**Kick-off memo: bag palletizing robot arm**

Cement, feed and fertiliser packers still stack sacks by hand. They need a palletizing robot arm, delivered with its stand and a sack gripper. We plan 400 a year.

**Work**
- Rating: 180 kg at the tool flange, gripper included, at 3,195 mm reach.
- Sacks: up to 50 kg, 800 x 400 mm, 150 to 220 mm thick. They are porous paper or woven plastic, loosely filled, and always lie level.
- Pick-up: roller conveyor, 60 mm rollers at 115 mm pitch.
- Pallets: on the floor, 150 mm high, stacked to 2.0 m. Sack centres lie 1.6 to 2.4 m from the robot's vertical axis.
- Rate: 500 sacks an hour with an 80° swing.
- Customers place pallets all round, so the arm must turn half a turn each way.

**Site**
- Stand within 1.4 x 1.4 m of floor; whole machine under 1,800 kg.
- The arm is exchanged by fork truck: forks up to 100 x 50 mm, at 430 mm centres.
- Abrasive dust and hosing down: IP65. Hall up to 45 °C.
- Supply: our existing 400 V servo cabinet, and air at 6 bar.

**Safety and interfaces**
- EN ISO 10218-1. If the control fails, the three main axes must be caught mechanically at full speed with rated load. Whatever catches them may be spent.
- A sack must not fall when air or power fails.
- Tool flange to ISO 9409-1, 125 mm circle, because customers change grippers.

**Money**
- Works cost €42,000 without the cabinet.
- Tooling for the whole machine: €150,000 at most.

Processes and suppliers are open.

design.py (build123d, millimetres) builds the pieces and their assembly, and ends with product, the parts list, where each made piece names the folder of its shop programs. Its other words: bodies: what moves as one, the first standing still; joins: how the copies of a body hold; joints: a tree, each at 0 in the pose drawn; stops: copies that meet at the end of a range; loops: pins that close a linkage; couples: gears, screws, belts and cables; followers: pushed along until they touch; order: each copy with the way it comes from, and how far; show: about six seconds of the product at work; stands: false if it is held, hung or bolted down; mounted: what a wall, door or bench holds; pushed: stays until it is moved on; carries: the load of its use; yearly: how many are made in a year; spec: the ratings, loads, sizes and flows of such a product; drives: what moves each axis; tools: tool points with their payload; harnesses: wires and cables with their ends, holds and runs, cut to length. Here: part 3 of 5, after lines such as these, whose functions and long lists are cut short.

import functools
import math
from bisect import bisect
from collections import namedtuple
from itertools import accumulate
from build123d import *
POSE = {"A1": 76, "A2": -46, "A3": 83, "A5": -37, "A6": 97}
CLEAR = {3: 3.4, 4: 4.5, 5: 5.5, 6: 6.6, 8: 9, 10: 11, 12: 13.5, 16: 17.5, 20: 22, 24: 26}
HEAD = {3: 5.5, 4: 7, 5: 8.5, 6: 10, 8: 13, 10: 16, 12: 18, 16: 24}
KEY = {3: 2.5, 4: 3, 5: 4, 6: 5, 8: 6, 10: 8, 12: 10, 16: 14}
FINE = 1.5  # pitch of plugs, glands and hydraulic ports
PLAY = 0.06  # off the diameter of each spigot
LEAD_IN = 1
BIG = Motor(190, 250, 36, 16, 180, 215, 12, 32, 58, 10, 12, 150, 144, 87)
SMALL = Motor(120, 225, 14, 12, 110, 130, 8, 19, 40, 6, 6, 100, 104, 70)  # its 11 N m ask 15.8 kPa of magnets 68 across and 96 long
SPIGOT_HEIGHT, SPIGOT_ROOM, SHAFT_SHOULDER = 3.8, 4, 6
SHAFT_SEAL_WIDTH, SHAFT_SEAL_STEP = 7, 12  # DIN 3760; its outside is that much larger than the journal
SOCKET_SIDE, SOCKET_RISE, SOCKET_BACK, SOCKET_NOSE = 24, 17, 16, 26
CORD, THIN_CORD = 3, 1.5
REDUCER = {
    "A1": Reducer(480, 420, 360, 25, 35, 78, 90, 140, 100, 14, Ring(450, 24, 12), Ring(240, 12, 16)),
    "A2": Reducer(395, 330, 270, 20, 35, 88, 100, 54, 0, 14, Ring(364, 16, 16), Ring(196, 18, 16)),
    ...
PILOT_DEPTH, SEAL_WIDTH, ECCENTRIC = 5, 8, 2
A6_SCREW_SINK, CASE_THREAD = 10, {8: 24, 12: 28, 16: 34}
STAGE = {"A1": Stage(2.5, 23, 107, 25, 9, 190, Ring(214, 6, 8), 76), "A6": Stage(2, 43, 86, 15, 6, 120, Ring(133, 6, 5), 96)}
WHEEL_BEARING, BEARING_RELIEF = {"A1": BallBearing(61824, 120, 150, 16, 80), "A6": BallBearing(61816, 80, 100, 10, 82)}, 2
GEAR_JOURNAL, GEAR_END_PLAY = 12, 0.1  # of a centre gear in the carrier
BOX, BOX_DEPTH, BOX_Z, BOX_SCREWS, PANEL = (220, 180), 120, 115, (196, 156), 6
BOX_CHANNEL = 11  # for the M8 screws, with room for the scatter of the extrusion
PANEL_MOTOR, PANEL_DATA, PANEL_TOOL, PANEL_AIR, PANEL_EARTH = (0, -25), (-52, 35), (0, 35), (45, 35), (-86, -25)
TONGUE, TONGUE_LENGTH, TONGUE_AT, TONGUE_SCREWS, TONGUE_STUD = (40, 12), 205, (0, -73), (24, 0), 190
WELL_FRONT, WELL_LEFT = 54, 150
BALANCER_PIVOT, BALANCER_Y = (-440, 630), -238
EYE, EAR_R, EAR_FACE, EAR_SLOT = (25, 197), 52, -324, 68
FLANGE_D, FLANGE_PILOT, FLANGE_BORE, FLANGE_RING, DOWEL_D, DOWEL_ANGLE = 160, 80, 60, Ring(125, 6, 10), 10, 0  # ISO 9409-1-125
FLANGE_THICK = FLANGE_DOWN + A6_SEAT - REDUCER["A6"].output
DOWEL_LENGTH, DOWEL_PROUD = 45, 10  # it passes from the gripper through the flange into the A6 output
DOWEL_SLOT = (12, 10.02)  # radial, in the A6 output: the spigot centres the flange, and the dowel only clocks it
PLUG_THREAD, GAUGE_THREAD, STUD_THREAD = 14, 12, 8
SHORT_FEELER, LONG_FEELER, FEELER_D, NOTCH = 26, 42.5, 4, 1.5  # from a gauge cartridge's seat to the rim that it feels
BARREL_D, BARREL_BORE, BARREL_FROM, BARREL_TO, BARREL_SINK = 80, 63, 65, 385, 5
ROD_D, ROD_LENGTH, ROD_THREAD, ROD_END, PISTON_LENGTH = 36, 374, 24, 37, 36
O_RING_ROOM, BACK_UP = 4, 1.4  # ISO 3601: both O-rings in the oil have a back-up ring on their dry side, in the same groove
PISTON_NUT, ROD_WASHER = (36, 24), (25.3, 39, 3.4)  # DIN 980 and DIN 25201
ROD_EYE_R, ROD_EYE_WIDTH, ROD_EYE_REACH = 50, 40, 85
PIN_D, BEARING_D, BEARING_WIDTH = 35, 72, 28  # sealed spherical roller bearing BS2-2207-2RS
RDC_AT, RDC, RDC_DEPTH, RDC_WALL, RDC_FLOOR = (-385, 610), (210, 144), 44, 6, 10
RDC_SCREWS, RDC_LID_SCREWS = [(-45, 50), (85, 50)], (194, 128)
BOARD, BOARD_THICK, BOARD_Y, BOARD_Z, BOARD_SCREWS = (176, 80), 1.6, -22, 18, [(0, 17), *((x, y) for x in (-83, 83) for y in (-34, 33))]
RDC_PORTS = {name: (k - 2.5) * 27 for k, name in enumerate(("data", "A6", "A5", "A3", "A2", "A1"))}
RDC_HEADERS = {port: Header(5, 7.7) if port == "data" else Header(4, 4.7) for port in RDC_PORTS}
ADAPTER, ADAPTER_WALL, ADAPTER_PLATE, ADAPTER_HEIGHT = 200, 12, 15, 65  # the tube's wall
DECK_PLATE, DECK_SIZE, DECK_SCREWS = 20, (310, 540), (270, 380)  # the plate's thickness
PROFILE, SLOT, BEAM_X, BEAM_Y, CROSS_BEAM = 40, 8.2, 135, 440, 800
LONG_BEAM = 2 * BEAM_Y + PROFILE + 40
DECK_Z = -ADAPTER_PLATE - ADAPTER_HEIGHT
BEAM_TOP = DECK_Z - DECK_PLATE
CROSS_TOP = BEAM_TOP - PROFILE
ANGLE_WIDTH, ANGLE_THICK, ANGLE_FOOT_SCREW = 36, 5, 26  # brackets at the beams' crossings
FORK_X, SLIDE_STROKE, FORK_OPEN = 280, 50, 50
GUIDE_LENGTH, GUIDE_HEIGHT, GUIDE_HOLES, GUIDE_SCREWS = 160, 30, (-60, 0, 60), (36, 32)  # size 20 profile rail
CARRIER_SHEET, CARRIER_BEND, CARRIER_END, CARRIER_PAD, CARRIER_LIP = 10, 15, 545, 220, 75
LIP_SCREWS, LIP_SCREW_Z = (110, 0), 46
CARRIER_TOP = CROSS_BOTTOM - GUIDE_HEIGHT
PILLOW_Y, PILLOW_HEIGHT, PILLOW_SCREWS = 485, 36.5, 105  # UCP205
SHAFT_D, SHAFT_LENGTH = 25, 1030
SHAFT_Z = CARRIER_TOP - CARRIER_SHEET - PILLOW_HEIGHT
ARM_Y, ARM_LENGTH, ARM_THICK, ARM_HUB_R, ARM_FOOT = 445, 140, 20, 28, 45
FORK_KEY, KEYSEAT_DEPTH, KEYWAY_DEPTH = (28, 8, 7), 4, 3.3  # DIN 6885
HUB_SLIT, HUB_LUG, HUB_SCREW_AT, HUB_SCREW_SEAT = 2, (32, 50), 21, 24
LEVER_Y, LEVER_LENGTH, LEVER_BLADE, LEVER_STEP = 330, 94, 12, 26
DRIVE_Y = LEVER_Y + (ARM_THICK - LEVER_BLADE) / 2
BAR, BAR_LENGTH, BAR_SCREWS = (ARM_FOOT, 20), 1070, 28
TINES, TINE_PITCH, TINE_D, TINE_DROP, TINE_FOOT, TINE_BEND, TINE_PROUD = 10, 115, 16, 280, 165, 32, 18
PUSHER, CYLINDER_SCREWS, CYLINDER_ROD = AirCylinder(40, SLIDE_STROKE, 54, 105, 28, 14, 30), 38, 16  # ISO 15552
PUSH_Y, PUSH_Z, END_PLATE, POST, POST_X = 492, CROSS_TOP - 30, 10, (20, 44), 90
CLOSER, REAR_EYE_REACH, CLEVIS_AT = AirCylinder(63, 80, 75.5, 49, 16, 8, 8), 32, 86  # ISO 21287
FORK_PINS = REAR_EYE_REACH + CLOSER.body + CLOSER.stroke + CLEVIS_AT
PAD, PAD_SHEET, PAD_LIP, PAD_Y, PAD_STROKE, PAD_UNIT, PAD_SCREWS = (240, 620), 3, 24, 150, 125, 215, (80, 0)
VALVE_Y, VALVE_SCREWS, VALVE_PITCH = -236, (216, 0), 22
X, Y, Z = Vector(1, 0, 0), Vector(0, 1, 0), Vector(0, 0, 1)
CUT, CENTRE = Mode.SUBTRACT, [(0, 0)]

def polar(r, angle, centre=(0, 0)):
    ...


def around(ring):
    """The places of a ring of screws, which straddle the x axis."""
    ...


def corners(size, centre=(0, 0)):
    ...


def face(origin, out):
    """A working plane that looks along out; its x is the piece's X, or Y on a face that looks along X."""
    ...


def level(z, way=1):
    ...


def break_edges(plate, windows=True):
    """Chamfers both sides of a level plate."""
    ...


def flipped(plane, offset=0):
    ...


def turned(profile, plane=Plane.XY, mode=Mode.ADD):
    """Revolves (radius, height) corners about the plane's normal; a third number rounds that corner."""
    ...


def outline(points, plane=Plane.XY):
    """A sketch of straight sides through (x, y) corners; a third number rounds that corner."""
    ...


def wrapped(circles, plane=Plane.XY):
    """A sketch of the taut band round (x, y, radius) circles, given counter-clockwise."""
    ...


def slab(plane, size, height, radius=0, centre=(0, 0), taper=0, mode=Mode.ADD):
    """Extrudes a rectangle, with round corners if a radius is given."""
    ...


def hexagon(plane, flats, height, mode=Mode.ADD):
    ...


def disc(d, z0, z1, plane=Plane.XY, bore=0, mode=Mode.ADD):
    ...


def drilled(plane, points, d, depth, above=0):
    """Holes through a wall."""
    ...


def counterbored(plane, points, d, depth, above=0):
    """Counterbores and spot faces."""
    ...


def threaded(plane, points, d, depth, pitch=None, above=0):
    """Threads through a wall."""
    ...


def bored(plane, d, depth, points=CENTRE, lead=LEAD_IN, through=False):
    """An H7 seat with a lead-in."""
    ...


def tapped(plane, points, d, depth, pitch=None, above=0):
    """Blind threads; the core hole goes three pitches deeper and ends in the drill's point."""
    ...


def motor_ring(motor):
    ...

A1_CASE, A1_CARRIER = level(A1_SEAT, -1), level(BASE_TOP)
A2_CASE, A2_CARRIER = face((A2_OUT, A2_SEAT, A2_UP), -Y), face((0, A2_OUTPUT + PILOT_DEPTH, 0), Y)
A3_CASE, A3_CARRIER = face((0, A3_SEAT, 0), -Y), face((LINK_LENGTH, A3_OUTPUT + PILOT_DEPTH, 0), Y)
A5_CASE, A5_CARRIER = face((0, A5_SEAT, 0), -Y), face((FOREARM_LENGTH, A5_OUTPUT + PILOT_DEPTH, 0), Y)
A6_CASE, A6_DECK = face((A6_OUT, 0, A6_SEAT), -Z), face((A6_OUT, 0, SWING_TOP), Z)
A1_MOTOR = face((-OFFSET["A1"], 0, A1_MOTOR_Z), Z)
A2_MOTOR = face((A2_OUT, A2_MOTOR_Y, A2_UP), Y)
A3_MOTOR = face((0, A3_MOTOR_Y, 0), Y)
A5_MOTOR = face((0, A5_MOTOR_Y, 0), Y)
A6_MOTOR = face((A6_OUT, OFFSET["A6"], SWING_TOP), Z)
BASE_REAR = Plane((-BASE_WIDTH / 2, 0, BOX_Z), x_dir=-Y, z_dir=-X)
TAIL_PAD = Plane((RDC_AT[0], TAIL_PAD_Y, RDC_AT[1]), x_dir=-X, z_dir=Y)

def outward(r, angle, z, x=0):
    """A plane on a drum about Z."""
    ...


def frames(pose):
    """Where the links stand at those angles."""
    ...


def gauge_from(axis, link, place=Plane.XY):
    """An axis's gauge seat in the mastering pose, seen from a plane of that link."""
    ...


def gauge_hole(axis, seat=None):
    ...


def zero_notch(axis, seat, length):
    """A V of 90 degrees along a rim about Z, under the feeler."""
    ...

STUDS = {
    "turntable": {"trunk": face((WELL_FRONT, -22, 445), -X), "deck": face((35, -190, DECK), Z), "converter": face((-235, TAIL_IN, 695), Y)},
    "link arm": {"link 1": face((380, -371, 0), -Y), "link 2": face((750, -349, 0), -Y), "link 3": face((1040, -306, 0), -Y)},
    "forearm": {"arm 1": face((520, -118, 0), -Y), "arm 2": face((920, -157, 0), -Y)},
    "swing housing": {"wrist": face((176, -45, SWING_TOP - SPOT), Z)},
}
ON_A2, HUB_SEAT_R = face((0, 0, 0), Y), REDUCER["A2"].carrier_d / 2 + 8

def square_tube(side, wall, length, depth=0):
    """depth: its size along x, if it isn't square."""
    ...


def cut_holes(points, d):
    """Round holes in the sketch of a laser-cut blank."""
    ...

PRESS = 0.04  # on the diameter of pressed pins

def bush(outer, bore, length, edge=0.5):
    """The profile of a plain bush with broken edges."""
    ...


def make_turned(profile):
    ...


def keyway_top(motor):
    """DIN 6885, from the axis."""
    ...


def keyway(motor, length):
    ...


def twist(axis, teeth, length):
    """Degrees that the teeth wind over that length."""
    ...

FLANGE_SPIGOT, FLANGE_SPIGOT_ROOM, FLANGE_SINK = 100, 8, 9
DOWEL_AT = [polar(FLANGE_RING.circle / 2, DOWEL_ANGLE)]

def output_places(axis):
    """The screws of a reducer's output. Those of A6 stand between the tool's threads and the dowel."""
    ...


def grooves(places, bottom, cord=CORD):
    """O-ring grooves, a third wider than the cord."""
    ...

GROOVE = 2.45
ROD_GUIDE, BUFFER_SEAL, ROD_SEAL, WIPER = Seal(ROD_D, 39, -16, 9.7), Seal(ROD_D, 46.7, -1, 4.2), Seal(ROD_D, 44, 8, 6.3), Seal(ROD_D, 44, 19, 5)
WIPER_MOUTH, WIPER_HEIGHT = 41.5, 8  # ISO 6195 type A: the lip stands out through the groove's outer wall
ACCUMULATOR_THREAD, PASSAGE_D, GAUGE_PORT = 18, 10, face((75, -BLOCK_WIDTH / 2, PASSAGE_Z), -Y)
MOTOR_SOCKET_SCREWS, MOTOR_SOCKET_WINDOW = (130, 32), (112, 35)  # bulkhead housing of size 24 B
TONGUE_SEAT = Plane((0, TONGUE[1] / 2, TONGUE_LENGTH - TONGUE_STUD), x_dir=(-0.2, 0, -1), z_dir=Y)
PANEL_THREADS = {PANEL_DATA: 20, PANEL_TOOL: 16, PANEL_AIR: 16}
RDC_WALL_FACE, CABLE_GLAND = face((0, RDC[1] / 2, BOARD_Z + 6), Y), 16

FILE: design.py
def make_connector_box():
    """A length of extruded section with a screw channel in each corner. It holds only potted sockets and jacketed cables, and drains into the base."""
    with BuildPart() as box:
        with BuildSketch():
            RectangleRounded(*BOX, 12)
            add(bossed_room(BOX, 5, 22), mode=CUT)
            cut_holes(corners(BOX_SCREWS), BOX_CHANNEL)
        extrude(amount=BOX_DEPTH)
    return box.part


def bossed_room(size, wall, boss):
    """The inside of a box whose corners are filled for screws."""
    x, y, r = size[0] / 2, size[1] / 2, 6.5
    corner = [(x - wall, y - boss, r), (x - boss, y - boss, boss - wall - r - 0.5), (x - boss, y - wall, r)]
    return outline([(sx * a, sy * b, c) for sx, sy in ((1, 1), (-1, 1), (-1, -1), (1, -1)) for a, b, c in corner[::sx * sy]])


def make_connector_panel():
    with BuildPart() as panel:
        with BuildSketch():
            RectangleRounded(*BOX, 12)
            cut_holes(corners(BOX_SCREWS), CLEAR[8])
            cut_holes(corners(TONGUE_SCREWS, TONGUE_AT), CLEAR[6])
            with Locations(PANEL_MOTOR):
                RectangleRounded(*MOTOR_SOCKET_WINDOW, 3, mode=CUT)
        extrude(amount=PANEL)
        threaded(level(PANEL), corners(MOTOR_SOCKET_SCREWS, PANEL_MOTOR), 4, PANEL)
        threaded(level(PANEL), [PANEL_EARTH], 8, PANEL)
        for place, thread in PANEL_THREADS.items():
            threaded(level(PANEL), [place], thread, PANEL, FINE)
    return panel.part


def make_clamp_tongue():
    """It carries the harness's first clamp on the panel, which so draws out on the slack of the A1 loop."""
    with BuildPart() as tongue:
        slab(Plane.XY, TONGUE, TONGUE_LENGTH)
        tapped(level(TONGUE_LENGTH), corners(TONGUE_SCREWS), 6, 16)
        threaded(TONGUE_SEAT, CENTRE, STUD_THREAD, TONGUE[1])
    return tongue.part


def converter_room():
    return bossed_room(RDC, RDC_WALL, 15)


def make_converter_box():
    with BuildPart() as box:
        slab(Plane.XY, RDC, RDC_DEPTH, 8)
        extrude(Pos(0, 0, RDC_FLOOR) * converter_room(), RDC_DEPTH, mode=CUT)
        tapped(level(RDC_DEPTH), corners(RDC_LID_SCREWS), 4, 10)
        tapped(level(RDC_FLOOR), [(x, y + BOARD_Y) for x, y in BOARD_SCREWS], 3, 6)
        drilled(level(0, -1), [(x, -y) for x, y in RDC_SCREWS], CLEAR[6], RDC_FLOOR)
        threaded(RDC_WALL_FACE, [(x, 0) for x in RDC_PORTS.values()], CABLE_GLAND, RDC_WALL, FINE)
    return box.part


GASKET, LID_SPACER = 3, (4.5, 7, 2)  # the spacers let the lid squeeze the foam by a third


def make_converter_gasket():
    with BuildPart() as gasket:
        with BuildSketch():
            RectangleRounded(*RDC, 8)
            add(converter_room(), mode=CUT)
            cut_holes(corners(RDC_LID_SCREWS), LID_SPACER[1])
        extrude(amount=GASKET)
    return gasket.part


def make_converter_lid():
    with BuildPart() as lid:
        with BuildSketch():
            RectangleRounded(*RDC, 8)
            cut_holes(corners(RDC_LID_SCREWS), CLEAR[4])
        extrude(amount=PANEL)
    return lid.part


def make_converter_board():
    with BuildPart() as board:
        with BuildSketch():
            Rectangle(*BOARD)
            cut_holes(BOARD_SCREWS, 3.2)
            cut_holes([peg for port, x in RDC_PORTS.items() for peg in corners((RDC_HEADERS[port].pegs, 0), (x, BOARD[1] / 2 - 5))], 3)  # pegs of the Micro-Fit headers
        extrude(amount=BOARD_THICK)
    return board.part


# ================================================================ Gripper
HOSE_WINDOW_Z, DECK_STUD, SWIVEL_STUD = DECK_Z + 30, (10, -126), (-90, -135)
CENTRING_RING = bush(FLANGE_PILOT - PLAY, FLANGE_BORE, 13.8, 1)
SLOT_LIP, SLOT_DEPTH, CORE_D, CORNER_HOLLOW = 4.3, 12.2, 6.75, 6.5  # light slot 8 profile
DECK_WINDOW, DECK_WINDOW_Y = (180, 60), 222
SPINE, TONGUE_END, TONGUE_WIDTH = (-CARRIER_PAD / 2, -64), -322, 100  # from the fork's axis
LEVER_TIP = polar(LEVER_LENGTH, 90 - FORK_OPEN / 2)
FOOT_HEIGHT, FOOT_SCREWS, LEVER_BUSH = 50, (42, 70), (12, 14, LEVER_BLADE)
FOOT_X = -LEVER_TIP[0] - math.sqrt((FORK_PINS + 0.25) ** 2 - (SHAFT_Z + LEVER_TIP[1] - CARRIER_TOP - FOOT_HEIGHT) ** 2)
POST_SCREWS, POST_HEIGHT = (0, 24), PUSH_Z - CARRIER_TOP + 18
CARRIER_LIPS = [face((0, side * CARRIER_END, LIP_SCREW_Z), Y * side) for side in (1, -1)]
GUIDE_X = FORK_X - SLIDE_STROKE / 2
TINE_PLACES = [(0, (k - (TINES - 1) / 2) * TINE_PITCH) for k in range(TINES)]
SHAFT_R, KEY_SEAT, KEY_PLACES = (SHAFT_D - PLAY) / 2, level(SHAFT_D / 2 - KEYSEAT_DEPTH), [(0, y) for y in (LEVER_Y, ARM_Y, -ARM_Y)]
FORK_SHAFT = [(0, -SHAFT_LENGTH / 2), (SHAFT_R - 1, -SHAFT_LENGTH / 2), (SHAFT_R, 2 - SHAFT_LENGTH / 2), (SHAFT_R, SHAFT_LENGTH / 2 - 2), (SHAFT_R - 1, SHAFT_LENGTH / 2), (0, SHAFT_LENGTH / 2)]
ARM_SLIT, LEVER_SLIT = Plane((0, 0, 0), x_dir=-X, z_dir=Z), Plane((0, 0, 0), x_dir=-Z, z_dir=-X)  # x along the slit, z toward the screw's head
LEVER_FLAT = Plane((LEVER_TIP[0], ARM_THICK / 2 - LEVER_BLADE, LEVER_TIP[1]), x_dir=(LEVER_TIP[0], 0, LEVER_TIP[1]), z_dir=-Y)


def make_centring_ring():
    return make_turned(CENTRING_RING)


def make_adapter_plate():
    with BuildPart() as plate:
        with BuildSketch():
            RectangleRounded(ADAPTER + 20, ADAPTER + 20, 20)
            cut_holes(CENTRE, FLANGE_BORE + 4)
        extrude(amount=-ADAPTER_PLATE)
        bored(Plane.XY, FLANGE_PILOT, 6)
        drilled(Plane.XY, around(FLANGE_RING), CLEAR[FLANGE_RING.screw], ADAPTER_PLATE)
        drilled(Plane.XY, DOWEL_AT, 6, ADAPTER_PLATE)
        counterbored(Plane.XY, DOWEL_AT, DOWEL_D + 0.05, 11)  # its floor keeps the dowel in
    return plate.part


def make_adapter_tube():
    with BuildPart() as tube:
        square_tube(ADAPTER, ADAPTER_WALL, ADAPTER_HEIGHT)
        drilled(face((0, -ADAPTER / 2, HOSE_WINDOW_Z - DECK_Z), -Y), CENTRE, 40, ADAPTER_WALL)
    return tube.part


def both_ends(size, x, y):
    return [p for side in (1, -1) for p in corners(size, (x, side * y))]


def make_deck_plate():
    with BuildPart() as deck:
        with BuildSketch():
            RectangleRounded(*DECK_SIZE, 15)
            cut_holes(CENTRE, 165)  # the flange's screws are driven through it
            with Locations((0, DECK_WINDOW_Y), (0, -DECK_WINDOW_Y)):
                RectangleRounded(*DECK_WINDOW, 15, mode=CUT)
        extrude(amount=-DECK_PLATE)
        break_edges(deck)
        drilled(Plane.XY, corners(DECK_SCREWS) + both_ends(PAD_SCREWS, 0, PAD_Y), CLEAR[8], DECK_PLATE)
        tapped(Plane.XY, corners(VALVE_SCREWS, (0, VALVE_Y)), 5, 12)
        tapped(Plane.XY, [DECK_STUD, SWIVEL_STUD], STUD_THREAD, 12)
    return deck.part


def profile_section(cells):
    """A slot 8 profile of one or two cells of 40."""
    half = PROFILE / 2
    slot = [(half + 1, SLOT / 2), (half - SLOT_LIP, SLOT / 2), (half - SLOT_LIP, 10), (half - SLOT_LIP - 3, 10), (half - SLOT_DEPTH, 5)]
    centres = [(0, (k - (cells - 1) / 2) * PROFILE) for k in range(cells)]
    mouths = [(c, way) for c in centres for way in (0, 180)] + [(centres[-1], 90), (centres[0], 270)]
    cutter = outline(slot + [(x, -y) for x, y in slot[::-1]])
    with BuildSketch(mode=Mode.PRIVATE) as sketch:
        RectangleRounded(PROFILE, cells * PROFILE, 4)
        add([Pos(*c) * Rot(0, 0, way) * cutter for c, way in mouths], mode=CUT)
        cut_holes(centres, CORE_D)
        with GridLocations(PROFILE - 10, cells * PROFILE - 10, 2, 2):
            RectangleRounded(CORNER_HOLLOW, CORNER_HOLLOW, 2, mode=CUT)
        if cells == 2:
            RectangleRounded(36, 16, 3, mode=CUT)
    return sketch.sketch


def make_long_beam():
    with BuildPart() as beam:
        extrude(profile_section(1), LONG_BEAM / 2, both=True)
    return beam.part


def make_cross_beam():
    with BuildPart() as beam:
        extrude(profile_section(2), CROSS_BEAM / 2, both=True)
        for way in (1, -1):
            tapped(level(way * CROSS_BEAM / 2, way), corners((0, PROFILE)), 8, 20)
    return beam.part


END_BEAM_SCREWS = corners((0, PROFILE), (BEAM_Y - PUSH_Y, CROSS_TOP - PROFILE - PUSH_Z))


def make_end_plate():
    """Carries a side cylinder on the end of a cross beam."""
    (x, low), (_, high) = END_BEAM_SCREWS
    with BuildPart() as plate:
        with BuildSketch():
            add(outline([(x - 20, low - 20, 4), (30, low - 20, 12), (30, high + 20, 6), (x - 20, high + 20, 4)]))
            cut_holes(CENTRE, 35.5)
        extrude(amount=END_PLATE / 2, both=True)
        drilled(level(END_PLATE / 2), END_BEAM_SCREWS, CLEAR[8], END_PLATE)
        drilled(level(END_PLATE / 2), corners((CYLINDER_SCREWS, CYLINDER_SCREWS)), CLEAR[6], END_PLATE)
    return plate.part


def lips(width, at, reach, height, sheet, radius):
    """Two lips bent up from a sheet on z = 0, their outsides at y = +-reach."""
    root = reach - sheet - radius
    for side in (1, -1):
        bend = [(root - 1, 0), (reach, 0, radius + sheet), (reach, height), (reach - sheet, height), (reach - sheet, sheet, radius), (root - 1, sheet)]
        extrude(outline([(side * y, *rest) for y, *rest in bend], Plane.YZ.offset(at)), width / 2, both=True)


def carrier_plan(end):
    """Two pads joined by a spine, and the tongue under the fork's cylinder."""
    half, pad, (inner, outer) = CARRIER_PAD / 2, BEAM_Y - 34, SPINE
    near, far = DRIVE_Y - TONGUE_WIDTH / 2, DRIVE_Y + TONGUE_WIDTH / 2
    return outline([(inner, -end), (half, -end), (half, -pad, 10), (outer, -pad, 30), (outer, pad, 30), (half, pad, 10), (half, end), (inner, end),
                    (inner, BEAM_Y, 20), (TONGUE_END, far, 10), (TONGUE_END, near, 10), (inner, near, 20)])


def make_carrier():
    top = level(CARRIER_SHEET)
    with BuildPart() as carrier:
        extrude(carrier_plan(CARRIER_END - CARRIER_SHEET - CARRIER_BEND), CARRIER_SHEET)
        lips(CARRIER_PAD, 0, CARRIER_END, CARRIER_LIP, CARRIER_SHEET, CARRIER_BEND)
        drilled(top, both_ends(GUIDE_SCREWS, 0, BEAM_Y), CLEAR[5], CARRIER_SHEET)
        drilled(top, both_ends(POST_SCREWS, POST_X, PUSH_Y), CLEAR[8], CARRIER_SHEET)
        drilled(top, both_ends((PILLOW_SCREWS, 0), 0, PILLOW_Y), CLEAR[10], CARRIER_SHEET)
        drilled(top, corners(FOOT_SCREWS, (FOOT_X, DRIVE_Y)), CLEAR[8], CARRIER_SHEET)
        for lip in CARRIER_LIPS:  # fixing points for end guides
            threaded(lip, corners(LIP_SCREWS), 8, CARRIER_SHEET)
    return carrier.part


def make_push_post():
    with BuildPart() as post:
        slab(Plane.XY, POST, POST_HEIGHT)
        tapped(level(0, -1), corners(POST_SCREWS), 8, 18)
        threaded(face((POST[0] / 2, 0, PUSH_Z - CARRIER_TOP), X), CENTRE, 12, POST[0], 1.25)
    return post.part


def key_outline(plane=Plane.XY, places=CENTRE):
    with BuildSketch(plane, mode=Mode.PRIVATE) as sketch:
        with Locations(*places):
            SlotOverall(*FORK_KEY[:2], rotation=90)
    return sketch.sketch


def make_fork_shaft():
    """Ground under size, so that with its chrome it slides into hubs and bearings."""
    with BuildPart() as shaft:
        turned(FORK_SHAFT, Plane.XZ)
        extrude(key_outline(KEY_SEAT, KEY_PLACES), KEYSEAT_DEPTH, mode=CUT)
    return shaft.part


def clamp_hub(slit):
    """A key carries the fork's torque, and a screw across the slit takes out the play."""
    screw, seat = [(HUB_SCREW_AT, 0)], slit.offset(HUB_SCREW_SEAT)
    (reach, height), side = HUB_LUG, Plane(slit.origin, x_dir=slit.x_dir, z_dir=slit.y_dir)
    extrude(outline([(0, -height / 2), (reach, -height / 2, 3), (reach, height / 2, 3), (0, height / 2)], side), ARM_THICK / 2, both=True)
    bored(face((0, -ARM_THICK / 2, 0), -Y), SHAFT_D, ARM_THICK, through=True)
    slab(Plane.XY, (FORK_KEY[1], ARM_THICK), SHAFT_D / 2 + KEYWAY_DEPTH, mode=CUT)
    counterbored(seat, screw, 14, 0, above=4)
    drilled(seat, screw, CLEAR[8], HUB_SCREW_SEAT - HUB_SLIT / 2)
    tapped(slit.offset(-HUB_SLIT / 2), screw, 8, 27, above=HUB_SCREW_SEAT)
    slab(slit.offset(-HUB_SLIT / 2), (reach, ARM_THICK), HUB_SLIT, centre=screw[0], mode=CUT)


def make_fork_arm():
    with BuildPart() as arm:
        with BuildSketch(Plane.XZ):
            Circle(ARM_HUB_R)
            add(outline([(-ARM_HUB_R, 0), (-ARM_FOOT / 2, -ARM_LENGTH), (ARM_FOOT / 2, -ARM_LENGTH), (ARM_HUB_R, 0)]))
        extrude(amount=ARM_THICK / 2, both=True)
        clamp_hub(ARM_SLIT)
        tapped(level(-ARM_LENGTH, -1), corners((BAR_SCREWS, 0)), 8, 18)
    return arm.part


def make_fork_lever():
    with BuildPart() as lever:
        extrude(wrapped([(0, 0, ARM_HUB_R), (*LEVER_TIP, 14)], Plane.XZ), ARM_THICK / 2, both=True)
        clamp_hub(LEVER_SLIT)
        slab(LEVER_FLAT, (2 * LEVER_STEP, 2 * ARM_HUB_R), ARM_THICK, mode=CUT)  # thinned for the rod's clevis
        bored(LEVER_FLAT, LEVER_BUSH[1], LEVER_BLADE, lead=0.5, through=True)
    return lever.part


def make_tine_bar():
    with BuildPart() as bar:
        slab(Plane.XY, (BAR[0], BAR_LENGTH), -BAR[1])
        drilled(Plane.XY, TINE_PLACES, TINE_D + 0.5, BAR[1])
        drilled(Plane.XY, both_ends((BAR_SCREWS, 0), 0, ARM_Y), CLEAR[8], BAR[1])
    return bar.part


TINE_LEG, TINE_THREAD = TINE_DROP - ARM_LENGTH + TINE_PROUD, TINE_PROUD + BAR[1] + 20


def make_tine():
    """Cold-drawn rod; a nut on each side of the bar sets its height and heading."""
    with BuildPart() as tine:
        with BuildLine() as path:
            FilletPolyline((0, 0, 0), (0, 0, -TINE_LEG), (-TINE_FOOT, 0, -TINE_LEG), radius=TINE_BEND)
        with BuildSketch():
            Circle(TINE_D / 2)
        sweep(path=path.line)
        chamfer(tine.faces().filter_by(GeomType.PLANE).edges(), 1)
    return tine.part


def make_press_pad():
    """x lies along the sack."""
    width, length = PAD
    with BuildPart() as pad:
        with BuildSketch():
            Rectangle(length, width - 4 * PAD_SHEET)
            cut_holes(CENTRE, 165)
            cut_holes([(y, x) for x, y in both_ends(PAD_SCREWS, 0, PAD_Y)], CLEAR[8])
        extrude(amount=PAD_SHEET)
        lips(length, 0, width / 2, PAD_LIP, PAD_SHEET, PAD_SHEET)
    return pad.part


# ================================================================ Bought: fasteners and seals
@functools.cache
def make_screw(d, length):
    """ISO 4762"""
    with BuildPart() as screw:
        turned([(0, -length), (d / 2 - 0.5, -length), (d / 2, 0.5 - length), (d / 2, 0), (HEAD[d] / 2, 0), (HEAD[d] / 2, 0.9 * d), (HEAD[d] / 2 - 0.09 * d, d), (0, d)])
        hexagon(level(d), KEY[d], -0.55 * d, CUT)
    return screw.part


def make_hex_stud(d, length, flats, head, bore=0, top=None):
    """A hexagon on a threaded shank: bolts, plugs, glands and bulkheads. top: diameter of a round part above it, and the height of its end over the seat."""
    with BuildPart() as stud:
        hexagon(Plane.XY, flats, head)
        disc(d, -length, 0)
        if top:
            turned([(0, head), (top[0] / 2, head), (top[0] / 2, top[1] - 2), (top[0] / 2 - 2, top[1]), (0, top[1])])
        if bore:
            disc(bore, -length, 100, mode=CUT)
    return stud.part


def make_ring(bore, outer, width):
    with BuildPart() as ring:
        disc(outer, 0, width, bore=bore)
    return ring.part


def make_nut(d, flats, height):
    with BuildPart() as nut:
        hexagon(Plane.XY, flats, height)
        disc(d, 0, height, mode=CUT)
    return nut.part


def make_lock_nut(d):
    """ISO 7040"""
    flats, metal, height = {8: (13, 6.8, 9.2), 10: (16, 8.4, 11.4), 12: (18, 10.8, 14.4)}[d]
    with BuildPart() as nut:
        add(make_nut(d, flats, metal))
        turned([(d / 2, metal), (0.47 * flats, metal), (0.4 * flats, height), (d / 2, height)])
    return nut.part


def make_oring(bore, cord=CORD):
    with BuildPart() as ring:
        Torus((bore + cord) / 2, cord / 2)
    return ring.part


def make_set_screw():
    with BuildPart() as screw:
        turned([(0, -6), (2.4, -6), (3, -5.4), (3, 0), (0, 0)])
        hexagon(Plane.XY, 3, -3, CUT)
    return screw.part


def make_taper_plug():
    """DIN 906; its taper is left out"""
    with BuildPart() as plug:
        disc(PLUG_THREAD, -10, 0)
        hexagon(Plane.XY, 7, -5, CUT)
    return plug.part


def make_gauge_cartridge(feeler, cap):
    """Its spring holds the feeler off the rim."""
    with BuildPart() as cartridge:
        add(make_hex_stud(GAUGE_THREAD, 11, 19, 6, top=(cap, 18)))
        turned([(0, 0), (FEELER_D / 2, 0), (FEELER_D / 2, 3 - feeler), (0.3, 1 - feeler), (0, 1 - feeler)])
    return cartridge.part


def make_cup_seal(seal):
    """z = 0 in the middle of its groove; the lips look along z."""
    (a, b), h = sorted((seal.runs_on / 2, seal.bottom / 2)), seal.width / 2
    return make_turned([(a, -h), (b, -h), (b + 0.4, h - 0.6), (b - 1, h - 0.6), ((a + b) / 2, 0), (a + 1, h - 0.6), (a - 0.4, h - 0.6)])


def make_wiper():
    """z = 0 on the floor of its groove."""
    rod, groove, mouth = ROD_D / 2, WIPER.bottom / 2, WIPER_MOUTH / 2 - 0.1
    return make_turned([(rod + 0.6, 0), (groove, 0), (groove, WIPER.width), (mouth, WIPER.width), (mouth - 0.4, WIPER.width + 1), (rod + 0.7, WIPER_HEIGHT), (rod - 0.4, WIPER_HEIGHT - 0.5), (rod + 0.6, WIPER.width)])


def make_guide_strip(seal):
    return make_ring(min(seal[:2]), max(seal.runs_on - PLAY, seal.bottom), seal.width - 0.1)


def make_back_up_ring(groove):
    """A slanting cut lets it spring into its groove."""
    bore, outer = sorted(groove[:2])
    with BuildPart() as ring:
        disc(outer, 0, BACK_UP, bore=bore)
        slab(face((bore / 2, 0, BACK_UP / 2), (0, *polar(1, 60))), (12, 12), 0.2, mode=CUT)
    return ring.part


def make_standoff():
    with BuildPart() as post:
        add(make_hex_stud(3, 5, 5.5, BOARD_Z - RDC_FLOOR))
        disc(3, 2, 10, mode=CUT)
    return post.part


# ================================================================ Bought: servo motors, z = 0 at the flange
def motor_inside(m):
    """Outside diameter, bore, from and to of what sits in the housing."""
    journal, width = {32: (40, 18), 19: (25, 12)}[m.shaft]
    front, rear = SPIGOT_HEIGHT - SHAFT_SEAL_WIDTH, -round(0.62 * m.length)
    return {"shaft seal": (journal + SHAFT_SEAL_STEP, journal, front, SPIGOT_HEIGHT), "front bearing": (2 * journal, journal, front - width, front),
            "stator": (m.stator, m.stator_bore, rear + 4, -width - 4),
            "rear bearing": (2 * journal, journal, rear - width, rear), "brake": (round(0.62 * m.side), journal + 1, 36 - m.length, rear - width - 4),
            "resolver": (journal + 28, journal + 1, 10 - m.length, 32 - m.length)}


def make_motor_housing(m):
    body_end, side, inside = m.cap - m.length, m.side - 8, motor_inside(m)
    with BuildPart() as housing:
        with BuildSketch(level(-m.flange)):
            RectangleRounded(side, side, 6)
            with PolarLocations(m.circle / 2 + 20, 4, 45):  # flutes down the corners, for the key
                RectangleRounded(40 + 2 * m.screw, 6 * m.screw, m.screw, mode=CUT)
        extrude(amount=body_end + m.flange)
        for z in (-m.flange - 18, inside["rear bearing"][3]):  # seams of the end shields
            with BuildSketch(level(z)):
                Rectangle(m.side, m.side)
                Rectangle(side - 3, side - 3, mode=CUT)
            extrude(amount=2, mode=CUT)
        slab(Plane.XY, (m.side, m.side), -m.flange, m.screw + 4)
        slab(level(body_end), (side - 14, side - 14), -m.cap, 0.3 * m.side)
        fillet(housing.edges().group_by(Axis.Z)[0], 8)
        disc(m.spigot - PLAY, 0, SPIGOT_HEIGHT)
        disc(m.oring + 7, SPIGOT_ROOM - 2.4, SPIGOT_ROOM, bore=m.oring - 1, mode=CUT)
        drilled(Plane.XY, around(motor_ring(m)), CLEAR[m.screw], m.flange)
        disc(inside["front bearing"][1] + 2, 8 - m.length, SPIGOT_ROOM, mode=CUT)
        for outer, _, z0, z1 in inside.values():
            disc(outer, z0, z1, mode=CUT)
    return housing.part


def make_motor_part(m, name):
    outer, bore, z0, z1 = motor_inside(m)[name]
    return make_ring(bore, outer, z1 - z0)


def make_motor_seal(m):
    """Its lip looks at the gear oil, and keeps it from bearing, winding and brake."""
    outer, journal, *_ = motor_inside(m)["shaft seal"]
    return make_lip_seal(journal - 0.4, outer + 0.3, SHAFT_SEAL_WIDTH)


def make_rotor(m):
    inside = motor_inside(m)
    _, bore, z0, z1 = inside["stator"]
    with BuildPart() as rotor:
        disc(inside["front bearing"][1] - PLAY, 10 - m.length, SHAFT_SHOULDER)
        disc(bore - 2, z0 + 12, z1 - 12)
        disc(m.shaft, SHAFT_SHOULDER, m.reach)
        slab(level(SHAFT_SHOULDER + 4), (8, m.key - 0.02), m.reach - SHAFT_SHOULDER - 8, centre=(keyway_top(m) - 4.3, 0))
        disc(m.end_screw, m.reach - 2.5 * m.end_screw, m.reach, mode=CUT)
    return rotor.part


def make_motor_socket():
    """An angled M23 receptacle that turns on its seat."""
    mouth = face((SOCKET_NOSE, 0, SOCKET_RISE), X)
    with BuildPart() as socket:
        slab(Plane.XY, (26, 26), SOCKET_RISE, 4)
        turned([(0, -0.5), (8, -0.5), (8, -12), (10, -12), (10, 0), (13.5, 0), (13.5, -SOCKET_NOSE - 15, 8), (0, -SOCKET_NOSE - 15)], mouth)
    return socket.part


# ================================================================ Bought: cycloidal reducers
PINS, CRANKS = 40, 3
A1_DRAIN = outward(REDUCER["A1"].body_d / 2 + 1, 135, 49)  # beside the lower disc, just over the lower bearing


def reducer_inside(r):
    """Main bearings' outside diameter and width, the discs' room from and to, the cranks' circle and diameter."""
    width = round((r.case + r.spigot) / 6)
    return round(0.45 * r.carrier_d + 0.55 * r.body_d), width, width - r.spigot, r.case - SEAL_WIDTH - width, (r.sun_d + r.carrier_d) / 4, round((r.carrier_d - r.sun_d) / 7)


def reducer_posts(r, grow=0):
    *_, circle, crank = reducer_inside(r)
    return [polar(circle, 60 + k * 120) for k in range(CRANKS)], 1.5 * crank + grow


def case_gauge(axis):
    return gauge_from(axis, DRIVES[axis].motor_side, DRIVES[axis].case)


def make_reducer_case(axis):
    r = REDUCER[axis]
    bearing, _, z0, z1, *_ = reducer_inside(r)
    seat, flange, pins = (r.body_d - PLAY) / 2, r.flange_d / 2, (r.carrier_d + bearing) / 4
    end = [(r.body_d / 2, r.flange), (r.body_d / 2, r.case), (bearing / 2, r.case)] if r.case > r.flange else [(bearing / 2, r.flange)]
    with BuildPart() as case:
        turned([(bearing / 2, -r.spigot), (seat - 1, -r.spigot), (seat, 1 - r.spigot), (seat, 0), (flange, 0), (flange, r.flange - 2), (flange - 2, r.flange), *end,
                (bearing / 2, z1), (pins, z1), (pins, z0), (bearing / 2, z0)])
        grooves([-8], r.body_d - 2 * GROOVE)
        with BuildSketch(level(z0 + 1)):
            with PolarLocations(pins, PINS, 180 / PINS):
                Circle(0.7 * (pins - r.carrier_d / 2))
        extrude(amount=z1 - z0 - 2)
        drilled(level(r.flange), around(r.case_ring), CLEAR[r.case_ring.screw], r.flange)
        if axis == "A6":
            counterbored(level(r.flange), around(r.case_ring), 14, A6_SCREW_SINK)
            port = case_gauge(axis)
            extrude(wrapped([(0, 0, 11), (port.origin.Z - 13, 0, 11)], Plane(port.origin, x_dir=-Z, z_dir=port.z_dir)), -20)  # rib for the gauge
            gauge_hole(axis, port)
        else:
            zero_notch(axis, case_gauge(axis), 8)
        if axis == "A1":
            disc(22, 0, -5, A1_DRAIN)
            drilled(A1_DRAIN, CENTRE, PLUG_THREAD, 12)
            drilled(A1_DRAIN, CENTRE, 7, r.body_d / 2 + 2 - pins)
    return case.part


def carrier_thread(r):
    return round(1.7 * r.carrier_ring.screw) + 1


def make_reducer_carrier(axis):
    r = REDUCER[axis]
    _, _, z0, z1, circle, crank = reducer_inside(r)
    places, post = reducer_posts(r)
    with BuildPart() as carrier:
        disc(r.carrier_d - PLAY, -r.spigot, z0)
        disc(r.carrier_d - PLAY, z1, r.output)
        with BuildSketch(level(z0)):
            with Locations(*places):
                Circle(post / 2)
        extrude(amount=z1 - z0)
        drilled(level(z1 + 4), [polar(circle, k * 120) for k in range(CRANKS)], crank, z1 + 4 + r.spigot)
        drilled(level(r.output), output_places(axis), r.carrier_ring.screw, carrier_thread(r))
        if r.bore:
            disc(r.bore + 0.2, -r.spigot, r.output, mode=CUT)
            bored(level(-r.spigot, -1), r.sun_d + PLAY, GEAR_JOURNAL + GEAR_END_PLAY)
        else:
            disc(r.sun_d + 2, -r.spigot, z0, mode=CUT)
        if axis == "A6":
            disc(FLANGE_SPIGOT, r.output - FLANGE_SPIGOT_ROOM, r.output, mode=CUT)
            with BuildSketch(level(r.output)):
                with Locations(*DOWEL_AT):
                    SlotOverall(*DOWEL_SLOT, rotation=DOWEL_ANGLE)
            extrude(amount=DOWEL_PROUD + FLANGE_THICK - DOWEL_LENGTH - 1, mode=CUT)
            mouth = carrier.faces().sort_by(Axis.Z)[-1].inner_wires().sort_by_distance((*DOWEL_AT[0], r.output))[0]
            chamfer(mouth.edges(), 0.5)
    return carrier.part


def disc_width(r):
    _, _, z0, z1, *_ = reducer_inside(r)
    return (z1 - z0 - 3) / 2


def make_reducer_disc(axis):
    r = REDUCER[axis]
    *_, circle, crank = reducer_inside(r)
    with BuildPart() as wheel:
        with BuildSketch():
            Circle(r.carrier_d / 2 - ECCENTRIC)
            cut_holes(CENTRE, (r.bore or r.sun_d) + 3 * ECCENTRIC)
            cut_holes([polar(circle, k * 120) for k in range(CRANKS)], crank + 4 * ECCENTRIC)
            cut_holes(*reducer_posts(r, 3 * ECCENTRIC))
        extrude(amount=disc_width(r))
    return wheel.part


def disc_places(r):
    z0 = reducer_inside(r)[2]
    return [Pos(ECCENTRIC, 0, z0 + 1), Pos(-ECCENTRIC, 0, z0 + 2 + disc_width(r))]


def make_reducer_crank(axis):
    """An eccentric shaft with its planet gear."""
    r = REDUCER[axis]
    _, _, _, z1, circle, crank = reducer_inside(r)
    with BuildPart() as shaft:
        disc(crank, -r.spigot - 2, z1 + 4)
        disc(2 * circle - r.sun_d - 1, -r.spigot - 2 - r.planet, -r.spigot - 2)
        for place in disc_places(r):
            disc(crank + 4 * ECCENTRIC, 0, disc_width(r), Plane(place))
    return shaft.part


def make_main_bearing(axis):
    return make_ring(REDUCER[axis].carrier_d, *reducer_inside(REDUCER[axis])[:2])


def make_lip_seal(bore, outer, width):
    return make_turned([(bore / 2, 0), (bore / 2 + 2, 0), (bore / 2 + 3, width - 2), (outer / 2 - 2, width - 2), (outer / 2 - 2, 0), (outer / 2, 0), (outer / 2, width), (bore / 2, width)])


def make_output_seal(axis):
    return make_lip_seal(REDUCER[axis].carrier_d - 0.6, reducer_inside(REDUCER[axis])[0] + 0.4, SEAL_WIDTH)


Drive = namedtuple("Drive", "motor flange case motor_side output_side sockets plugs")

DRIVES = {  # sockets: turn of the motor on its flange; plugs: 1 toward the flange, -1 away from it
    "A1": Drive(BIG, A1_MOTOR, A1_CASE, "turntable", "base", 180, -1),
    "A2": Drive(BIG, A2_MOTOR, A2_CASE, "turntable", "link arm", 90, 1),
    "A3": Drive(BIG, A3_MOTOR, A3_CASE, "forearm", "link arm", -90, 1),
    "A5": Drive(SMALL, A5_MOTOR, A5_CASE, "swing housing", "forearm", 0, 1),
    "A6": Drive(SMALL, A6_MOTOR, A6_CASE, "swing housing", "flange", 90, 1),
}
GEAR_END = 9  # from the shaft's end to the head of its screw


def motor_gap(axis):
    """From a motor's flange to its reducer's seat."""
    drive = DRIVES[axis]
    return (drive.case.origin - drive.flange.origin).dot(drive.case.z_dir)


def make_input_gear(axis):
    r, m = REDUCER[axis], DRIVES[axis].motor
    with BuildPart() as gear:
        disc(r.sun_d, SHAFT_SHOULDER, max(m.reach + GEAR_END, motor_gap(axis) - r.spigot - 2))
        disc(m.shaft + 0.02, 0, m.reach + 1, mode=CUT)
        keyway(m, m.reach + 1)
        disc(CLEAR[m.end_screw], 0, 200, mode=CUT)
        disc(HEAD[m.end_screw] + 2, m.reach + GEAR_END, 200, mode=CUT)
    return gear.part


def wheel_seat(axis):
    return DRIVES[axis].motor.reach - motor_gap(axis)


WHEEL_FLANGE = {"A1": 16, "A6": 11}


def make_centre_gear(axis):
    """It comes loose with its reducer, and slides in between the planets; its bearing in the carrier is drawn as a plain seat"""
    r, stage, bearing, seat = REDUCER[axis], STAGE[axis], WHEEL_BEARING[axis], wheel_seat(axis)
    bore, journal, tip = r.bore + 3, (bearing.bore + PRESS / 2) / 2, -bearing.depth - bearing.width
    with BuildPart() as gear:
        disc(r.sun_d, seat, GEAR_JOURNAL - r.spigot, bore=bore)
        chamfer(gear.edges().group_by(Axis.Z)[-1], LEAD_IN)
        disc(stage.ring.circle + 2.5 * stage.ring.screw, seat, seat + WHEEL_FLANGE[axis], bore=bore)
        disc(stage.pilot - PLAY, seat - 5, seat, bore=bore)
        turned([(bore / 2, seat), (journal + 2.5, seat), (journal + 2.5, -bearing.depth), (journal, -bearing.depth), (journal, tip + 0.5), (journal - 0.5, tip), (bore / 2, tip)])
        drilled(level(seat, -1), around(stage.ring), stage.ring.screw, WHEEL_FLANGE[axis])
    return gear.part


def make_wheel_bearing(axis, outer):
    """The balls run in the inner ring's groove and are drawn as one with the outer ring"""
    b, gap = WHEEL_BEARING[axis], 0.03 * outer
    land, edge, rim = b.bore / 2 + b.width / 3, b.width / 4 + gap, (b.outer if outer else b.bore) / 2
    side, floor = land + outer * b.width / 3, land - 1 + gap
    return make_turned([(side, 0), (side, edge), (floor, edge), (floor, b.width - edge), (side, b.width - edge), (side, b.width), (rim, b.width), (rim, 0)])


# ================================================================ Bought: balancer fittings, sockets and cable clamps
def make_accumulator():
    with BuildPart() as vessel:
        add(make_hex_stud(ACCUMULATOR_THREAD, 14, 41, 16))
        turned([(0, 14), (16, 14), (60, 30, 50), (60, 152, 50), (14, 168), (14, 180), (0, 180)])
        turned([(0, -14), (4, -14), (4, 22), (16, 22), (52, 36, 42), (52, 146, 42), (14, 160), (0, 160)], mode=CUT)
    return vessel.part


def make_bursting_plug():
    """Its disc lies between the two bores; it blows down onto the deck."""
    with BuildPart() as plug:
        add(make_hex_stud(PLUG_THREAD, 12, 22, 10, bore=6))
        disc(8, 2, 2.5)
    return plug.part


def make_eye_bearing(outer):
    """The rollers run in the inner ring's track and are drawn as one with the outer ring"""
    r, gap = PIN_D / 2 + 6, 0.05 * outer
    track = [(r + 2 * outer, 0), (r + 2 * outer, 4 + gap), (r - 2 + gap, 4 + gap), (r - 2 + gap, BEARING_WIDTH - 4 - gap), (r + 2 * outer, BEARING_WIDTH - 4 - gap), (r + 2 * outer, BEARING_WIDTH)]
    rim = (BEARING_D if outer else PIN_D) / 2
    return make_turned(track + [(rim, BEARING_WIDTH), (rim, 0)])


def make_power_socket():
    with BuildPart() as socket:
        slab(Plane.XY, (140, 44), 4, 4)
        slab(Plane.XY, (120, 43), 28, 5)
        slab(level(28), (111, 34), -16, 3, mode=CUT)
        slab(Plane.XY, (110, 33), -PANEL - 6, 3)
        drilled(level(4), corners(MOTOR_SOCKET_SCREWS), CLEAR[4], 4)
    return socket.part


def make_clamp(height, *eyes):
    """A clamp on a steel M8 stud. Each eye is a bore and its place to the side; the cables run along x. Its halves and their rubber lining are drawn as one"""
    with BuildPart() as clamp:
        add(make_hex_stud(STUD_THREAD, 9, 13, height))
        for bore, aside in eyes:
            slab(level(height - 4), (18, abs(aside) + 2), 8, centre=(0, aside / 2))
            turned(bush(bore + 8, bore, 20, 1), face((-10, aside, height), X))
        for bore, aside in eyes:
            disc(bore, 0, 20, face((-10, aside, height), X), mode=CUT)
    return clamp.part


# ================================================================ Bought: the gripper's guides, bearings and pneumatics
PORT_RISE, ROD_NOSE, REED_LEAD, CLEVIS_BASE = 11, 24, (-CLOSER.side / 2 - 3, 0, -52), 12
Clevis = namedtuple("Clevis", "pin thread eye width")
ROD_CLEVIS, FOOT_CLEVIS = Clevis(12, 10, LEVER_BLADE, 25), Clevis(16, 12, 21, 45)
ANGLE_FOOT, ANGLE_LEG = face((ANGLE_FOOT_SCREW, 0, 0), Z), face((0, 0, PROFILE / 2), X)


def make_slot_nut(d):
    with BuildPart() as nut:
        extrude(outline([(-7, 0), (7, 0), (7, -4), (4.6, -7), (-4.6, -7), (-7, -4)], Plane.YZ), 11, both=True)
        slab(Plane.XY, (22, SLOT - 0.4), 3)
        disc(d, -8, 3, mode=CUT)
    return nut.part


def make_angle_bracket():
    """Its foot lies along x, its leg stands along z, with a gusset at each side."""
    with BuildPart() as bracket:
        extrude(outline([(0, 0), (PROFILE, 0), (PROFILE, ANGLE_THICK), (ANGLE_THICK, PROFILE), (0, PROFILE)], Plane.XZ), ANGLE_WIDTH / 2, both=True)
        slab(level(ANGLE_THICK), (PROFILE, ANGLE_WIDTH - 8), PROFILE, centre=(ANGLE_THICK + PROFILE / 2, 0), mode=CUT)
        for seat in (ANGLE_FOOT, ANGLE_LEG):
            drilled(seat.offset(ANGLE_THICK), CENTRE, CLEAR[8], ANGLE_THICK)
    return bracket.part


def make_fork_key():
    with BuildPart() as key:
        extrude(key_outline(), FORK_KEY[2])
    return key.part


RAIL_SECTION = [(-10, 0), (10, 0), (10, 6), (7, 9), (10, 12), (10, 17.5), (-10, 17.5), (-10, 12), (-7, 9), (-10, 6)]


def make_guide_rail():
    with BuildPart() as rail:
        extrude(outline(RAIL_SECTION, Plane.YZ), GUIDE_LENGTH / 2, both=True)
        drilled(level(17.5), [(x, 0) for x in GUIDE_HOLES], 6, 17.5)
        counterbored(level(17.5), [(x, 0) for x in GUIDE_HOLES], 9.5, 8.5)
    return rail.part


def make_guide_block():
    with BuildPart() as block:
        slab(level(GUIDE_HEIGHT), (77, 44), 4.6 - GUIDE_HEIGHT, 2)
        extrude(outline([(y + math.copysign(0.05, y), z + 0.05 * (z > 15)) for y, z in RAIL_SECTION], Plane.YZ), 50, both=True, mode=CUT)
        drilled(level(GUIDE_HEIGHT), corners(GUIDE_SCREWS), 5, 8)
    return block.part


def make_pillow_block():
    """z = 0 at its foot; the shaft runs along y."""
    axis = face((0, 0, PILLOW_HEIGHT), Y)
    with BuildPart() as block:
        slab(Plane.XY, (140, 38), 15, 12)
        extrude(outline([(-42, 14), (42, 14), (30, 45), (-30, 45)], Plane.XZ), 9, both=True)
        turned([(0, -13), (35, -13, 5), (35, 13, 5), (0, 13)], axis)
        turned([(0, -20), (18, -20), (18, -7.6), (21.05, -7.6), (21.05, 7.6), (18, 7.6), (18, 20), (0, 20)], axis, CUT)
        drilled(level(15), corners((PILLOW_SCREWS, 0)), CLEAR[10], 15)
    return block.part


INSERT_SCREW = face((0, 17, SHAFT_R + 6), Z)


def make_pillow_insert():
    with BuildPart() as ring:
        turned([(SHAFT_D / 2, -13), (17, -13), (17, -7.5), (21, -7.5), (21, 7.5), (17, 7.5), (17, 22), (SHAFT_D / 2, 22)], ON_A2)
        drilled(INSERT_SCREW, CENTRE, 6, 8)
    return ring.part


def cylinder_ports(c):
    """Mouths of the two elbows; both look along the rod."""
    return [(0, c.side / 2 + PORT_RISE, z + 14) for z in (-c.port, c.port - c.body - c.stroke)]


def piston_room(c):
    """From the front of a cylinder to its bore, and the piston's length."""
    return round(0.38 * c.body), c.body - 2 * round(0.38 * c.body)


def make_cylinder(c):
    """z = 0 at the front cap; the rod leaves along z."""
    length, cap = c.body + c.stroke, piston_room(c)[0]
    with BuildPart() as barrel:
        slab(Plane.XY, (c.side - 3, c.side - 3), -length, 16)
        for z in (0, c.cap - length):
            slab(level(z), (c.side, c.side), -c.cap, 6)
        for x, y, z in cylinder_ports(c):
            disc(13, 0, PORT_RISE + 7, face((0, c.side / 2, z - 14), Y))
            disc(11, z - 14, z, face((x, y, 0), Z))
        if c is CLOSER:  # rear eye, and the reed switch that reports the closed fork
            extrude(wrapped([(0, -length - REAR_EYE_REACH, 21), (0, -length - 8, 24)], Plane.YZ), FOOT_CLEVIS.eye / 2, both=True)
            disc(FOOT_CLEVIS.pin, -20, 20, face((0, 0, -length - REAR_EYE_REACH), X), mode=CUT)
            slab(face(REED_LEAD, Z), (10, 12), 30, 2)
            for z in (0, c.cap - length):  # the tee on the opening port, and the check valve on the closing port that it pilots
                slab(level(z), (28, 14), -c.cap, 2, (-8, c.side / 2 + 6))
            disc(6, c.cap - length - 2, -2, face((-16, c.side / 2 + 6, 0), Z))
        else:
            disc(35, 0, 20)
            drilled(Plane.XY, corners((CYLINDER_SCREWS, CYLINDER_SCREWS)), 6, 16)
        disc(c.bore, -cap, cap - length, mode=CUT)
        disc(CYLINDER_ROD + PLAY, -cap - 1, 20, mode=CUT)
    return barrel.part


def clevis(size, pin, reach):
    """Slots a fork for an eye, from its tip to reach behind the pin, and drills it for a shoulder screw."""
    slab(pin.offset(-size.eye / 2 - 0.2), (2 * reach, 2 * reach), size.eye + 0.4, mode=CUT)
    disc(size.pin, -size.width, size.width, pin, mode=CUT)


def make_cylinder_rod(c):
    """Drawn in."""
    cap, piston = piston_room(c)
    with BuildPart() as rod:
        disc(c.bore - PLAY, -cap - c.stroke - piston, -cap - c.stroke)
        disc(CYLINDER_ROD, -cap - c.stroke, c.shoulder)
        if c is CLOSER:  # lock nut and long clevis DIN 71752, whose thread sets the closed fork upright
            hexagon(level(c.shoulder), 19, 6)
            slab(level(c.shoulder + 6), (ROD_CLEVIS.width, 24), CLEVIS_AT + 8 - c.shoulder, 4)
            clevis(ROD_CLEVIS, face((0, 0, CLEVIS_AT), X), 48)
        else:
            disc(12, c.shoulder, c.shoulder + ROD_NOSE)
    return rod.part


def make_clevis_foot():
    with BuildPart() as foot:
        slab(Plane.XY, (58, 90), CLEVIS_BASE, 5)
        extrude(outline([(-25, 4), (25, 4), (16, FOOT_HEIGHT + 17, 14), (-16, FOOT_HEIGHT + 17, 14)], Plane.XZ), FOOT_CLEVIS.width / 2, both=True)
        clevis(FOOT_CLEVIS, face((0, 0, FOOT_HEIGHT), Y), 30)
        drilled(level(CLEVIS_BASE), corners(FOOT_SCREWS), CLEAR[8], CLEVIS_BASE)
    return foot.part


def make_shoulder_screw(size):
    """ISO 7379"""
    r, head, tip = (size.pin - PLAY) / 2, 0.75 * size.pin, -size.width - size.thread - 6
    with BuildPart() as screw:
        turned([(0, tip), (size.thread / 2, tip), (size.thread / 2, -size.width), (r, -size.width), (r, 0), (head, 0), (head, size.thread - 1), (0, size.thread - 1)])
        hexagon(level(size.thread - 1), size.pin / 2, -5, CUT)
    return screw.part


PAD_BODY, PAD_RODS = PAD_UNIT - 16, corners((80, 0))
PAD_PORTS = [(x, 34, -50) for x in (-10, 10)]


def make_pad_cylinder():
    """A guided cylinder; z = 0 at the face that hangs under the deck."""
    with BuildPart() as unit:
        slab(Plane.XY, (112, 48), -PAD_BODY, 5)
        for x, y, z in PAD_PORTS:
            disc(12, -12, 0, face((x, y, z), Y))
        disc(32, -20, -40 - PAD_STROKE, mode=CUT)
        drilled(level(-24), CENTRE + PAD_RODS, CYLINDER_ROD + PLAY, PAD_BODY)
        drilled(Plane.XY, corners(PAD_SCREWS), 8, 18)
    return unit.part


def make_pad_rods():
    with BuildPart() as rods:
        slab(level(-PAD_UNIT), (110, 44), 14, 5)
        with BuildSketch(level(14 - PAD_UNIT)):
            with Locations(*CENTRE, *PAD_RODS):
                Circle(CYLINDER_ROD / 2)
        extrude(amount=PAD_UNIT - 44)
        disc(32 - PLAY, -20, -40)
        drilled(level(-PAD_UNIT, -1), corners(PAD_SCREWS), 8, 12)
    return rods.part


VALVE_DEPTH, VALVE_FOOT, VALVE_MOUTH, VALVE_TOP = 56, 6, 32, 62
VALVE_STATIONS = [side * (36 + k * VALVE_PITCH) for side in (-1, 1) for k in range(3)]
VALVE_PORTS_Z = (14, 32)
VALVE_AIR, VALVE_BUS, VALVE_INPUTS = (0, -VALVE_MOUTH, 30), (DECK_STUD[0], VALVE_MOUTH, 30), [(x, 0, VALVE_TOP + 4) for x in (11, -11)]
SWIVEL_IN, SWIVEL_OUT, SWIVEL_RISE = (18, 0, 58), (22, 0, 16), (X + Z).normalized()  # the rising inlet keeps the hose above the valves as A6 winds it round the wrist


def make_valve_terminal():
    with BuildPart() as valve:
        slab(Plane.XY, (232, 40), VALVE_FOOT, 5)
        slab(Plane.XY, (196, VALVE_DEPTH), 42, 3)
        slab(level(42), (44, VALVE_DEPTH - 4), VALVE_TOP - 42, 4)
        for x in VALVE_STATIONS:
            slab(level(42), (VALVE_PITCH - 3, VALVE_DEPTH - 4), 16, 2, (x, 0))
            for z in VALVE_PORTS_Z:
                disc(11, -VALVE_MOUTH, VALVE_MOUTH, face((x, 0, z), Y))
        for x in VALVE_STATIONS[::3]:  # locking knobs of the pad's regulators
            turned([(0, 0), (8, 0), (8, 22, 2), (0, 22)], face((x, 14, 58), Z))
        for mouth, out in ((VALVE_AIR, -Y), (VALVE_BUS, Y)):
            disc(15, -6, 0, face(mouth, out))
        for mouth in VALVE_INPUTS:
            disc(10, -6, 0, face(mouth, Z))
        drilled(level(VALVE_FOOT), corners(VALVE_SCREWS), CLEAR[5], VALVE_FOOT)
    return valve.part


def make_air_swivel():
    with BuildPart() as swivel:
        add(make_hex_stud(STUD_THREAD, 9, 24, 30, top=(22, 50)))
        disc(17, -24, 0, face(SWIVEL_IN, SWIVEL_RISE))
        disc(17, -16, 0, face(SWIVEL_OUT, X))
    return swivel.part

# ================================================================ Where the links stand
FRAME = frames(POSE)
BASE, TABLE, LINK_ARM, ARM, SWING, TOOL = FRAME.values()
OVER = Rot(180, 0, 0)


def point(frame, *xyz):
    return (frame * Pos(*xyz)).position


def way(frame, direction=Z):
    return point(frame, *direction) - frame.position


def on(frame, plane, points=CENTRE, up=0):
    """The places of those points of a face, lifted off it by up."""
    return [frame * plane.location * Pos(x, y, up) for x, y in points]


CASE = {axis: FRAME[d.motor_side] * d.case.location for axis, d in DRIVES.items()}
CARRIER_SEAT = {"A1": A1_CARRIER, "A2": A2_CARRIER, "A3": A3_CARRIER, "A5": A5_CARRIER, "A6": level(FLANGE_THICK + PILOT_DEPTH)}
CARRIER = {axis: FRAME[d.output_side] * flipped(CARRIER_SEAT[axis], REDUCER[axis].output - PILOT_DEPTH).location for axis, d in DRIVES.items()}
MOTOR = {axis: FRAME[d.motor_side] * flipped(d.flange).location * Rot(0, 0, d.sockets) for axis, d in DRIVES.items()}
MESH = {axis: facing - twist(axis, STAGE[axis].pinion, STAGE[axis].width + 1) for axis, facing in (("A1", 180), ("A6", 0))}  # a pinion's tooth stands in the wheel's gap
ROTOR = {axis: place * Rot(0, 0, MESH.get(axis, 0)) for axis, place in MOTOR.items()}
SOCKETS = {axis: [MOTOR[axis] * Plane((x, d.motor.side / 2 - 4, d.motor.cap + SOCKET_BACK - d.motor.length), x_dir=Z * d.plugs, z_dir=Y).location
                  for x in (SOCKET_SIDE, -SOCKET_SIDE)] for axis, d in DRIVES.items()}

REAR_PIN, FRONT_PIN = point(TABLE, BALANCER_PIVOT[0], BALANCER_Y, BALANCER_PIVOT[1]), point(LINK_ARM, EYE[0], BALANCER_Y, EYE[1])
BALANCER = Plane(REAR_PIN, x_dir=way(TABLE, Y).cross(FRONT_PIN - REAR_PIN), z_dir=FRONT_PIN - REAR_PIN).location
BALANCER_LENGTH = (FRONT_PIN - REAR_PIN).length
MANIFOLD = BALANCER * Pos(0, 0, BARREL_TO - BARREL_SINK)
PISTON_AT = BALANCER_LENGTH - ROD_EYE_REACH - ROD_WASHER[2] - ROD_LENGTH
ROD_ROOT = BALANCER * Pos(0, 0, PISTON_AT)

SIDES = {"right": TOOL, "left": TOOL * Rot(0, 0, 180)}
SLIDE = {side: frame * Pos(FORK_X, 0, CARRIER_TOP - CARRIER_SHEET) for side, frame in SIDES.items()}
FORK = {side: frame * Pos(FORK_X, 0, SHAFT_Z) * Rot(0, -FORK_OPEN, 0) for side, frame in SIDES.items()}
FOOT_PIN = {side: point(SLIDE[side], FOOT_X, DRIVE_Y, CARRIER_SHEET + FOOT_HEIGHT) for side in SIDES}
LEVER_PIN = {side: point(FORK[side], LEVER_TIP[0], DRIVE_Y, LEVER_TIP[1]) for side in SIDES}
FORK_CYLINDER = {side: Plane(FOOT_PIN[side], x_dir=way(frame, Y), z_dir=LEVER_PIN[side] - FOOT_PIN[side]).location * Pos(0, 0, FORK_PINS - CLEVIS_AT) for side, frame in SIDES.items()}
SIDE_CYLINDER = {(side, end): frame * Plane((CROSS_BEAM / 2 + END_PLATE, end * PUSH_Y, PUSH_Z), x_dir=-Y, z_dir=-X).location for side, frame in SIDES.items() for end in (1, -1)}
PAD_CYLINDER = [frame * Pos(0, PAD_Y, BEAM_TOP) for frame in SIDES.values()]
VALVE = TOOL * Pos(0, VALVE_Y, DECK_Z)
SWIVEL = TOOL * Pos(*SWIVEL_STUD, DECK_Z) * Rot(0, 0, 255)
CONVERTER = TABLE * TAIL_PAD.location
EARTH_HEX, CABLE_LUG = 6, 1
CONNECTORS = BASE * BASE_REAR.offset(BOX_DEPTH + PANEL).location

# Cable clamps: height and eyes of each size, and for each stud its size and the way the cable runs
CLAMP = {"Base clamp": (22, (34.5, 0), (17, 31)), "Trunk clamp": (WELL_FRONT, (34.5, 0), (17, 31)), "Tall conduit clamp": (74, (38.5, 0), (15, 32)), "Conduit clamp": (34, (38.5, 0), (15, 32)), "Twin clamp": (28, (17, 0), (15, 21)),
         "Tall twin clamp": (92, (17, 13), (15, -13)), "Triple clamp": (18, (12, 0), (5.5, -16), (5.5, 16)), "Cable clamp": (22, (19.5, 0)), "Hose clamp": (18, (16, 0)), "Lead clamp": (30, (4.5, 0))}
CLAMPED = {
    "turntable": {"trunk": ("Trunk clamp", (0, -0.7, 1)), "deck": ("Tall conduit clamp", (0.5, -1, 0)), "converter": ("Triple clamp", (-0.6, 0, 1))},
    "link arm": {name: ("Conduit clamp", X) for name in STUDS["link arm"]},
    "forearm": {name: ("Twin clamp", X) for name in STUDS["forearm"]},
    "swing housing": {"wrist": ("Tall twin clamp", Y)},
}
HOLD = {name: FRAME[link] * Plane(stud.origin, x_dir=CLAMPED[link][name][1], z_dir=stud.z_dir).location for link in STUDS for name, stud in STUDS[link].items()}

# ================================================================ Order of assembly; each step also places its copies on their bodies
PLACES, BODIES, JOINS, SCREWS, NAMED = {}, {"base": []}, [], {}, {}
